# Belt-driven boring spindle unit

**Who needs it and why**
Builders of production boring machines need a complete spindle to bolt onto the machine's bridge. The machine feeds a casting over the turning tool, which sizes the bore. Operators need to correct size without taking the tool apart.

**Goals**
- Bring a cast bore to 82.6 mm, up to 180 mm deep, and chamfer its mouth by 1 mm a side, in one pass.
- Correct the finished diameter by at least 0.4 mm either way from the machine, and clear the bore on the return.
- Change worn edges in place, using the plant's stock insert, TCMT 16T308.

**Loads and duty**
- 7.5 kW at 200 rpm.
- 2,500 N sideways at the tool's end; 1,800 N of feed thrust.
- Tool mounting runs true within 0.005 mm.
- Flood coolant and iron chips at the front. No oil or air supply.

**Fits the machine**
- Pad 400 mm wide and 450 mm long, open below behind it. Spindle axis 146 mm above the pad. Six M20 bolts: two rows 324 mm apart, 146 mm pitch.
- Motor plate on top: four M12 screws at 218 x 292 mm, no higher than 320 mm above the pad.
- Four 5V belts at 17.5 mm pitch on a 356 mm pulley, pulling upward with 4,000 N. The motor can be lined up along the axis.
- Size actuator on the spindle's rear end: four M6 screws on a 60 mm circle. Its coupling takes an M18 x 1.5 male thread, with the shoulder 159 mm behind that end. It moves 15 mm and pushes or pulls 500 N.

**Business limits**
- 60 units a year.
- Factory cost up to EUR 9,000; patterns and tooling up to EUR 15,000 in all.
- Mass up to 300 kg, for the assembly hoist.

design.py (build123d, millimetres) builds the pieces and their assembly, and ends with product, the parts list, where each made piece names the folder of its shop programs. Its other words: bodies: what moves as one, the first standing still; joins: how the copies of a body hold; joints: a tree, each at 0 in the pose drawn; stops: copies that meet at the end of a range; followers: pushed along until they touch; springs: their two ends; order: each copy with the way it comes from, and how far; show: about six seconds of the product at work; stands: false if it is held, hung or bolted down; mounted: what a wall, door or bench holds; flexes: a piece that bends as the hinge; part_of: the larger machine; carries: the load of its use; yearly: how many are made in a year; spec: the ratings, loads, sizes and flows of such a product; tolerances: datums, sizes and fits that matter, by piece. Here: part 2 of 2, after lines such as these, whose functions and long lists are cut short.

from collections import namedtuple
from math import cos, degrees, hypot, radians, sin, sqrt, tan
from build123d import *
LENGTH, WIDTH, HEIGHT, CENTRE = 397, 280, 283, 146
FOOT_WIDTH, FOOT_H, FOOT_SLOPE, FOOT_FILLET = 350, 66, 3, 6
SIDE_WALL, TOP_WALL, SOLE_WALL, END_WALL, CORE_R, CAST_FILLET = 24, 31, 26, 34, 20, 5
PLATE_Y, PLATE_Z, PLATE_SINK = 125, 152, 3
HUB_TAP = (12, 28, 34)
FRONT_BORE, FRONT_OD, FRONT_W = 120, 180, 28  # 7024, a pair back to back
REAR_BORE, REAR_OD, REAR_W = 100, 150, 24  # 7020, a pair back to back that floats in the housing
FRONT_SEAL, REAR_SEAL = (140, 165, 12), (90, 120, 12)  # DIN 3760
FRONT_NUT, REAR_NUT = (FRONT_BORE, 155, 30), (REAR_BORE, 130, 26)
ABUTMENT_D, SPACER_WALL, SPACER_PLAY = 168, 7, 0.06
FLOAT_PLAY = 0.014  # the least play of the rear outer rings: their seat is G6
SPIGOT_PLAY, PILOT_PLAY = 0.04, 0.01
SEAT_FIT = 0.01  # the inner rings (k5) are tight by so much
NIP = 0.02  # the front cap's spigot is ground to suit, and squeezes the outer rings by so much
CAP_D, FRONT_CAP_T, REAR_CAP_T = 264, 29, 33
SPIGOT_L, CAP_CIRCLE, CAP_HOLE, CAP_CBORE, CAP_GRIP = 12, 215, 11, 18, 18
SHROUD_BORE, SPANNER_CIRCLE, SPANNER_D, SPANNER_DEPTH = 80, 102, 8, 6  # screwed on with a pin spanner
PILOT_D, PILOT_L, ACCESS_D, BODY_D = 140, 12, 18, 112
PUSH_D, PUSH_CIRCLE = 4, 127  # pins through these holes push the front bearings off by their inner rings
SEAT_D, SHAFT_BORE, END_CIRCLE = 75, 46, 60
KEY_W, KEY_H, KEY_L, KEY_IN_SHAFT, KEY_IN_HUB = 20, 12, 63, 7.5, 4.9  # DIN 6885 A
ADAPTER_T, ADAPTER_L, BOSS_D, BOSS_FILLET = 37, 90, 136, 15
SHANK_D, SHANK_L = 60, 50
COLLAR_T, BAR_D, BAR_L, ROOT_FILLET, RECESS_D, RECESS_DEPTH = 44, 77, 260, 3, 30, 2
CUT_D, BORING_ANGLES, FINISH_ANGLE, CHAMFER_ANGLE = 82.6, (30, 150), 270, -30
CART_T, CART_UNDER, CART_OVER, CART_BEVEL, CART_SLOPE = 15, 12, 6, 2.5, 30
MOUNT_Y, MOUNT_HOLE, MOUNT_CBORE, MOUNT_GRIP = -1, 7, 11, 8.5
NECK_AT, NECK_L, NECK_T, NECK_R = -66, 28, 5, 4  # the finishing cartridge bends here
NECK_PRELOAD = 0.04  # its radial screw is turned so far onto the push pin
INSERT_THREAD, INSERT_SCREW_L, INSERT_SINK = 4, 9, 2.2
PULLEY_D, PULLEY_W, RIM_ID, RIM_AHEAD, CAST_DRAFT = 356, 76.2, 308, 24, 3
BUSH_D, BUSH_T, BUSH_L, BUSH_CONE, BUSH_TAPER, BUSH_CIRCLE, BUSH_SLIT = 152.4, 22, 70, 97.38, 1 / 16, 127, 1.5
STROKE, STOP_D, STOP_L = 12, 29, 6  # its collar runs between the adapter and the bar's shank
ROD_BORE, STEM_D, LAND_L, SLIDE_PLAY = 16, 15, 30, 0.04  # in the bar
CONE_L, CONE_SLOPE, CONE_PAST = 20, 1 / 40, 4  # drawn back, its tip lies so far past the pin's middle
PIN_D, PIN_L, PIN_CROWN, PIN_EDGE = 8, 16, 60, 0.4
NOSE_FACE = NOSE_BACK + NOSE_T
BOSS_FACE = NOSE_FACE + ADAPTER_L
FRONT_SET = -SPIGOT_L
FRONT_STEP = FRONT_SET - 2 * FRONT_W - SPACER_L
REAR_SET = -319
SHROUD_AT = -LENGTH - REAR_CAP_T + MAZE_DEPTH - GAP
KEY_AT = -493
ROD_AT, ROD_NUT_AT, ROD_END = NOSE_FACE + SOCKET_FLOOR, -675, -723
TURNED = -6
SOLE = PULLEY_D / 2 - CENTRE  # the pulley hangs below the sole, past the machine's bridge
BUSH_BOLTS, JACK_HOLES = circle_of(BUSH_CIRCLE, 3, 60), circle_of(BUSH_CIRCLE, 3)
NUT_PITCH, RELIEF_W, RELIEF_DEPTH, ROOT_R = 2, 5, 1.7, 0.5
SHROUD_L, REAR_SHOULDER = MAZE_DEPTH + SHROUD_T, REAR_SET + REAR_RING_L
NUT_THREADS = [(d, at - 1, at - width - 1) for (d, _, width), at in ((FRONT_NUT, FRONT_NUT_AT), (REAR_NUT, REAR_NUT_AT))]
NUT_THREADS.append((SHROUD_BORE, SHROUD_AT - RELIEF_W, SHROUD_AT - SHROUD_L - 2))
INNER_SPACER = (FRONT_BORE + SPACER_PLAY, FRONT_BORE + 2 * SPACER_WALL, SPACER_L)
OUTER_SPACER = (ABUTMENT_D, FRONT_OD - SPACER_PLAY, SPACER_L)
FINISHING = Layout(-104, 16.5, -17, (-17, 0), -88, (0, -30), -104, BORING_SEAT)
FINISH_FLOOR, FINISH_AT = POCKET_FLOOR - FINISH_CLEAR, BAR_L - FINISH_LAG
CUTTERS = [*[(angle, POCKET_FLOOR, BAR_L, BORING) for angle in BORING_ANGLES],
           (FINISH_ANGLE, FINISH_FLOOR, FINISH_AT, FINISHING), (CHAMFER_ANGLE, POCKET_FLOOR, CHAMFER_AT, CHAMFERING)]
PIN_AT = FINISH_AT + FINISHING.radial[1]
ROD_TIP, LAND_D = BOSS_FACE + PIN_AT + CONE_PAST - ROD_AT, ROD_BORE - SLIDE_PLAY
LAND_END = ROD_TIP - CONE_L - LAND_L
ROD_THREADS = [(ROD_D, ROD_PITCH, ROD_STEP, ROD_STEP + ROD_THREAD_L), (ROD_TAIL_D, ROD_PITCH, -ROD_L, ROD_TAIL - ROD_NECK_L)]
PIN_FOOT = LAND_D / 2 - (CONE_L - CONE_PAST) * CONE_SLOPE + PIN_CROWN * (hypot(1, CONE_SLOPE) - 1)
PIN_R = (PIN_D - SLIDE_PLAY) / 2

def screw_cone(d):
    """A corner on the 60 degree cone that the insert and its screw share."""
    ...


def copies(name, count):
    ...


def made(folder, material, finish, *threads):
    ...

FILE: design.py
def thread(male, d, pitch, start, end):
    return {"male": male, "d": d, "pitch": pitch, "from": [0, 0, start], "to": [0, 0, end]}


def put(names, way, travel):
    return {"put": [names] if isinstance(names, str) else names, "from": list(way), "travel": travel}


def turned(angle):
    """The direction that lies at this angle on the spindle."""
    return [round(v, 6) for v in Vector(1, 0, 0).rotate(Axis.Y, -angle - TURNED)]


def at_finisher(radius, z):
    """A point on the finishing cartridge's rake plane, z from the end of its head."""
    return list(Vector(turned(FINISH_ANGLE)) * radius + (0, -BOSS_FACE - FINISH_AT - z, SOLE + CENTRE))


def bearing(end, k):
    return [f"{end} bearing inner ring-{k}", f"{end} bearing outer ring-{k}"]


def cutter_steps(k, name, angle):
    """A cartridge is fitted with its adjusting screws and screwed into its pocket; its insert goes in there."""
    return [{"group": f"cutter {k}", "steps": [{"put": [name]}, put(f"Radial screw-{k}", turned(angle), 20), put(f"Axial screw-{k}", REAR, 12)]},
            put(f"@cutter {k}", turned(angle), 50), put(f"Mounting screw-{k}", turned(angle), 35),
            put(f"Insert-{k}", turned(angle + 90), 8), put(f"Insert screw-{k}", turned(angle + 90), 16)]


CARTRIDGES = [*copies("Cartridge", 2), "Finishing cartridge-1", "Chamfer cartridge-1"]
FINISHER = ["Finishing cartridge-1", "Insert-3", "Insert screw-3", "Radial screw-3", "Axial screw-3"]
PIN_LIFT = STROKE * CONE_SLOPE
FLEX = round(degrees((NECK_PRELOAD + PIN_LIFT) / (FINISHING.radial[1] - NECK_AT)), 2)
FRONT, REAR = (0, -1, 0), (0, 1, 0)
IRON, STEEL, ALLOY, TOOL_STEEL = "cast iron GJL-300", "steel C45", "alloy steel 42CrMo4", "tool steel H13"
FRONT_BEARING = {"bought": "angular contact ball bearing 7024 AC P4, 120x180x28, 25 degrees, back-to-back pair, light preload, greased", "material": "steel", "finish": "steel"}
REAR_BEARING = {"bought": "angular contact ball bearing 7020 AC P4, 100x150x24, 25 degrees, back-to-back pair, light preload, greased", "material": "steel", "finish": "steel"}
BLACK = {"finish": "blackened steel"}

product = {
    "name": "Belt-driven boring spindle unit",
    "yearly": 60,
    "part_of": "boring machine",
    "stands": False,
    "mounted": ["Housing-1"],
    "pieces": {
        "Housing": made("housing", IRON, "#62605c paint"),
        "Data plate": made("data_plate", "aluminium 5052-H32", "aluminium"),
        "Front cap": made("front_cap", STEEL, "steel"),
        "Rear cap": made("rear_cap", STEEL, "steel"),
        "Shroud": made("shroud", STEEL, "steel", thread(False, SHROUD_BORE, NUT_PITCH, 0, SHROUD_L)),
        "Shaft": made("shaft", ALLOY, "steel", *[thread(True, d, NUT_PITCH, a, b) for d, a, b in NUT_THREADS]),
        "Inner spacer": made("inner_spacer", ALLOY, "steel"),
        "Outer spacer": made("outer_spacer", ALLOY, "steel"),
        "Front nut spacer": made("front_nut_spacer", ALLOY, "steel"),
        "Rear nut spacer": made("rear_nut_spacer", ALLOY, "steel"),
        "Pulley": made("pulley", "cast iron", "#453c37 paint"),
        "Adapter": made("adapter", ALLOY, "blackened steel"),
        "Drive key": made("drive_key", ALLOY, "blackened steel"),
        "Boring bar": made("boring_bar", ALLOY, "steel"),
        "Cartridge": made("cartridge", TOOL_STEEL, "steel"),
        "Finishing cartridge": made("finishing_cartridge", TOOL_STEEL, "steel"),
        "Push pin": made("push_pin", "tool steel O1", "steel"),
        "Chamfer cartridge": made("chamfer_cartridge", TOOL_STEEL, "steel"),
        "Draw rod": made("draw_rod", ALLOY, "blackened steel", *[thread(True, *sizes) for sizes in ROD_THREADS]),
        "Front bearing inner ring": FRONT_BEARING,
        "Front bearing outer ring": FRONT_BEARING,
        "Rear bearing inner ring": REAR_BEARING,
        "Rear bearing outer ring": REAR_BEARING,
        "Front locknut": {"bought": "precision locknut M120x2, 155x30, with axial locking screws", "material": "steel", **BLACK,
                          "threads": [thread(False, FRONT_BORE, NUT_PITCH, 0, FRONT_NUT[2])]},
        "Rear locknut": {"bought": "precision locknut M100x2, 130x26, with axial locking screws", "material": "steel", **BLACK,
                         "threads": [thread(False, REAR_BORE, NUT_PITCH, 0, REAR_NUT[2])]},
        # The front lip faces the coolant; the rear one faces the grease, and lets dry air in as the spindle cools
        "Front seal": {"bought": "radial shaft seal DIN 3760 140x165x12 NBR", "material": "rubber NBR", "finish": "black rubber"},
        "Rear seal": {"bought": "radial shaft seal DIN 3760 90x120x12 NBR", "material": "rubber NBR", "finish": "black rubber"},
        "Front O-ring": {"bought": "ORING 175x3", "material": "rubber NBR"},
        "Rear O-ring": {"bought": "ORING 145x3", "material": "rubber NBR"},
        "Taper bush": {"bought": "QD taper bush size E, bore 75, slit", "material": "cast iron", "finish": "#5d5952 paint",
                       "threads": [{"male": False, "d": 10, "pitch": 1.5, "from": [0, -BUSH_D / 2, -BUSH_T / 2], "to": [0, -SEAT_D / 2 - KEY_IN_HUB, -BUSH_T / 2]},
                                   *[{"male": False, "d": HUB_TAP[0], "pitch": 1.75, "from": [*at, -BUSH_T], "to": [*at, 0]} for at in JACK_HOLES]]},
        "Pulley key": {"bought": "parallel key DIN 6885 A 20x12x63", "material": "steel", "finish": "steel"},
        "Insert": {"bought": "carbide insert TCMT 16T308", "material": "tungsten carbide", "finish": "steel"},
        "Insert screw": {"bought": "insert screw M4x9, 60 degree head", "material": "steel", **BLACK,
                         "threads": [thread(True, INSERT_THREAD, 0.7, screw_cone(INSERT_THREAD)[1], -INSERT_SCREW_L)]},
        "Plate screw": {"bought": "ISO7380 M3x6"},
        "Cap screw": {"bought": "ISO4762 M10x35", **BLACK},
        "Adapter screw": {"bought": "ISO4762 M16x40", **BLACK},
        "Key screw": {"bought": "ISO4762 M12x50", **BLACK},
        "Bar screw": {"bought": "ISO4762 M12x80", **BLACK},
        "Mounting screw": {"bought": "ISO4762 M6x16", **BLACK},
        "Radial screw": {"bought": "ISO4026 M4x12 with nylon locking patch DIN 267-28", **BLACK},  # the patch keeps the setting
        "Axial screw": {"bought": "ISO4017 M4x10", **BLACK},
        "Bush bolt": {"bought": "ISO4017 M12x50", **BLACK},
        "Bush set screw": {"bought": "ISO4026 M10x30", **BLACK},
        "Rod nut": {"bought": "ISO4035 M24x1.5", **BLACK},
    },
    "bodies": {  # the cartridges are drawn clamped; eased, their screws set them 0.5 along the bar and 0.5 outward
        "frame": ["Housing-1"],
        "spindle": [
            "Shaft-1", "Inner spacer-1", "Front nut spacer-1", "Front locknut-1", *copies("Rear nut spacer", 2), "Rear locknut-1", "Shroud-1",
            *copies("Front bearing inner ring", 2), *copies("Rear bearing inner ring", 2),
            "Pulley key-1", "Pulley-1", "Taper bush-1", *copies("Bush bolt", 3), "Bush set screw-1", "Adapter-1", *copies("Adapter screw", 6),
            "Drive key-1", "Key screw-1", "Boring bar-1", *copies("Bar screw", 3), *copies("Cartridge", 2), "Chamfer cartridge-1",
            *[c for n in ("Insert", "Insert screw", "Mounting screw", "Radial screw", "Axial screw") for c in copies(n, 4) if c not in FINISHER]],
        "finisher": FINISHER,
        "rod": ["Draw rod-1", "Rod nut-1"],
        "pin": ["Push pin-1"],
    },
    "joins": [
        ["Front seal-1", "Front cap-1", "press"], ["Rear seal-1", "Rear cap-1", "press"],
        ["Taper bush-1", "Shaft-1", "press"],  # it slides on, and grips all round once its bolts draw it into the hub's taper
        *[[ring_name, "Shaft-1", "press"] for end in ("Front", "Rear") for ring_name in copies(f"{end} bearing inner ring", 2)],
    ],
    "joints": [
        {"name": "spindle", "type": "hinge", "on": "frame", "moves": "spindle", "at": [0, 0, SOLE + CENTRE], "axis": list(FRONT)},
        {"name": "stroke", "type": "slide", "on": "spindle", "moves": "rod", "at": [0, -ROD_AT, SOLE + CENTRE], "axis": list(FRONT), "range": [0, STROKE]},
        {"name": "lift", "type": "slide", "on": "spindle", "moves": "pin", "at": [0, -BOSS_FACE - PIN_AT, SOLE + CENTRE],
         "axis": turned(FINISH_ANGLE), "range": [0, PIN_LIFT]},
        {"name": "feed-out", "type": "hinge", "on": "spindle", "moves": "finisher", "at": at_finisher(FINISH_FLOOR + CART_T - NECK_T / 2, NECK_AT),
         "axis": turned(FINISH_ANGLE + 90), "range": [0, FLEX], "flexes": "Finishing cartridge-1"},
    ],
    "stops": [{"joint": "stroke", "at": 0, "between": ["Draw rod-1", "Adapter-1"]},
              {"joint": "stroke", "at": STROKE, "between": ["Draw rod-1", "Boring bar-1"]}],
    "springs": [{"copy": "Finishing cartridge-1", "from": ["spindle", at_finisher(FINISH_FLOOR, FINISHING.mount + MOUNT_HOLE)],
                 "to": ["pin", at_finisher(PIN_FOOT + PIN_L, FINISHING.radial[1])]}],
    "followers": [{"joint": "lift", "between": ["Push pin-1", "Draw rod-1"], "toward": -1},
                  {"joint": "feed-out", "between": ["Radial screw-3", "Push pin-1"], "toward": -1}],
    "order": [  # screws and nuts go in turning, the O-rings stretched and the inner rings warm
        {"put": ["Housing-1"]},
        put("Data plate-1", (-1, 0, 0), 20), put(copies("Plate screw", 2), (-1, 0, 0), 20),
        {"group": "front cap", "steps": [{"put": ["Front cap-1"]}, put("Front seal-1", REAR, 40), put("Front O-ring-1", REAR, 20)]},
        {"group": "shaft", "steps": [
            {"put": ["Shaft-1"]}, put("@front cap", REAR, 600), put(bearing("Front", 1), REAR, 560), put("Inner spacer-1", REAR, 520),
            put("Outer spacer-1", REAR, 520), put(bearing("Front", 2), REAR, 460), put("Front nut spacer-1", REAR, 440), put("Front locknut-1", REAR, 420)]},
        put("@shaft", FRONT, 560), put(copies("Cap screw", 6), FRONT, 100),  # through the holes in the nose flange
        put("Rear nut spacer-2", REAR, 245),  # keeps the grease in the rear pair
        put(bearing("Rear", 1), REAR, 230), put(bearing("Rear", 2), REAR, 210), put("Rear nut spacer-1", REAR, 180), put("Rear locknut-1", REAR, 170),
        {"group": "rear cap", "steps": [{"put": ["Rear cap-1"]}, put("Rear seal-1", FRONT, 50), put("Rear O-ring-1", FRONT, 20)]},
        put("@rear cap", REAR, 170), put(copies("Cap screw", 12)[6:], REAR, 60), put("Shroud-1", REAR, 130),
        put("Pulley key-1", turned(270), 30), put("Pulley-1", REAR, 100), put("Taper bush-1", REAR, 100), put(copies("Bush bolt", 3), REAR, 70),
        put("Bush set screw-1", turned(270), 40),  # then the pilot and nose face are ground in their own bearings
        {"group": "tool", "steps": [
            {"put": ["Adapter-1"]}, put("Drive key-1", FRONT, 20), put("Key screw-1", FRONT, 60), put("Draw rod-1", FRONT, 900),
            put("Boring bar-1", FRONT, 320), put(copies("Bar screw", 3), REAR, 130), put("Push pin-1", turned(FINISH_ANGLE), 40)]},
        put("@tool", FRONT, 820), put(copies("Adapter screw", 6), FRONT, 70), put("Rod nut-1", REAR, 70),
        *[step for k, (name, cutter) in enumerate(zip(CARTRIDGES, CUTTERS), 1) for step in cutter_steps(k, name, cutter[0])],
    ],
    "show": [{"move": {"spindle": 180}, "seconds": 1.5}, {"move": {"stroke": STROKE / 2}, "seconds": 0.7},
             {"move": {"spindle": 1440}, "seconds": 3.5, "steady": True}, {"move": {"stroke": 0}, "seconds": 0.7}],
    "carries": [{"on": ["Pulley-1"], "newtons": 4000, "way": [0, 0, 1]}],  # the pull of the machine's belts
    "tolerances": {  # the nose is ground last, and its bands count from the axis on which it turns in its own bearings; the two spacers are lapped
        "Housing": {"datums": [[0, LENGTH / 2, 0], [FOOT_WIDTH / 2, PLATE_Y, FOOT_H / 2], [0, 0, SOLE_WALL]],
                    "features": [{"at": [FRONT_OD / 2, FRONT_W, CENTRE], "size": "H6", "position": 0.02, "ra": 0.8},
                                 {"at": [(REAR_OD + FLOAT_PLAY) / 2, -REAR_SET, CENTRE], "size": "H6", "position": 0.02, "ra": 0.8},
                                 {"at": [ABUTMENT_D / 2 + 3, -FRONT_STEP - NIP, CENTRE], "place": 0.05}]},
        "Front cap": {"datums": [[CAP_D / 2 - 5, 0, 0], [(FRONT_OD - SPIGOT_PLAY) / 2, 0, -1]],
                      "features": [{"at": [CAP_D / 2 - 5, 0, FRONT_CAP_T], "place": 0.05},
                                   # counts from the length that suits its own block and bearings
                                   {"at": [(ABUTMENT_D + FRONT_OD) / 4, 0, -SPIGOT_L], "place": 0.005, "ra": 0.8}]},
        "Shaft": {"general": "ISO 2768-fH", "datums": [[(FRONT_BORE + SEAT_FIT) / 2, 0, FRONT_SET - FRONT_W], [FRONT_BORE / 2 + 2, 2 * PUSH_D, FRONT_SET]],
                  "features": [{"at": [(FRONT_BORE + SEAT_FIT) / 2, 0, FRONT_SET - FRONT_W], "size": "js5", "ra": 0.4},
                               {"at": [(REAR_BORE + SEAT_FIT) / 2, 0, REAR_SET - REAR_W], "size": "js5", "position": 0.018, "ra": 0.4},
                               {"at": [PILOT_D / 2, 0, NOSE_FACE - PILOT_L / 2], "size": [0, 0.01], "position": 0.003, "ra": 0.4},
                               {"at": [PILOT_D / 2 + 10, 0, NOSE_FACE], "place": 0.0025, "ra": 0.4},
                               {"at": [FRONT_SEAL[0] / 2, 0, FRONT_SEAL[2] / 2], "size": "h8", "ra": 0.4},
                               {"at": [REAR_SEAL[0] / 2, 0, SHROUD_AT + REAR_SEAL[2]], "size": "h8", "ra": 0.4},
                               {"at": [SEAT_D / 2, 0, KEY_AT], "size": "h6"}]},
        **{name: {"datums": [[(bore + outside) / 4, 0, 0]], "features": [{"at": [(bore + outside) / 4, 0, length], "place": 0.001, "ra": 0.1}]}
           for name, (bore, outside, length) in (("Inner spacer", INNER_SPACER), ("Outer spacer", OUTER_SPACER))},
        "Adapter": {"datums": [[PILOT_D / 2 + 10, 0, 0], [(PILOT_D - PILOT_PLAY) / 2, 0, -PILOT_L / 2]],
                    "features": [{"at": [(PILOT_D - PILOT_PLAY) / 2, 0, -PILOT_L / 2], "size": [0, 0.01], "ra": 0.4},
                                 {"at": [SHANK_D / 2, 0, ADAPTER_L - SHANK_L / 2], "size": [0, 0.008], "position": 0.01, "ra": 0.4},
                                 {"at": [BOSS_D / 2 - 5, 0, ADAPTER_L], "place": 0.005, "ra": 0.4}]},
        "Boring bar": {"datums": [[SHANK_D / 2 + 3, 0, 0], [(SHANK_D - PILOT_PLAY) / 2, 0, -SHANK_L / 2]],
                       "features": [{"at": [(SHANK_D - PILOT_PLAY) / 2, 0, -SHANK_L / 2], "size": [0, 0.008], "ra": 0.4},
                                    {"at": [ROD_BORE / 2, 0, PIN_AT - LAND_L], "size": "H6", "ra": 0.4},
                                    {"at": [PIN_D / 2, -FINISH_FLOOR + PIN_L / 3, PIN_AT], "size": "H6", "ra": 0.4}]},
        "Draw rod": {"features": [{"at": [LAND_D / 2, 0, LAND_END + LAND_L / 2], "size": "js6", "ra": 0.4}]},
        "Push pin": {"features": [{"at": [PIN_R, 0, PIN_L / 2], "size": "js6", "ra": 0.4}]},
    },
    "spec": {
        "size": [PULLEY_D, BOSS_FACE + BAR_L - ROD_END, PULLEY_D], "grams": 266000, "rpm": 200,
        "loads": [{"joint": "spindle", "newton_metres": 400},
                  {"on": "Boring bar-1", "newtons": 3000, "way": [0, 0, -1], "at": [0, -BOSS_FACE - BAR_L, SOLE + CENTRE]},
                  {"on": "Boring bar-1", "newtons": 2000, "way": [0, 1, 0], "at": [0, -BOSS_FACE - BAR_L, SOLE + CENTRE]}],
        "mates": [["Housing-1", "M12"], ["Shaft-1", "PCD 60"], ["Draw rod-1", "M18x1.5"], ["Pulley-1", "V pulley 5V"],
                  ["Insert-1", "TCMT 16"], ["Shaft-1", "keyed shaft 75"], ["Pulley-1", "QD hub E"],
                  ["Shaft-1", "shaft seat 7024"], ["Housing-1", "housing seat 7024"], ["Shaft-1", "shaft seat 7020"], ["Housing-1", "housing seat 7020"]],
    },
}
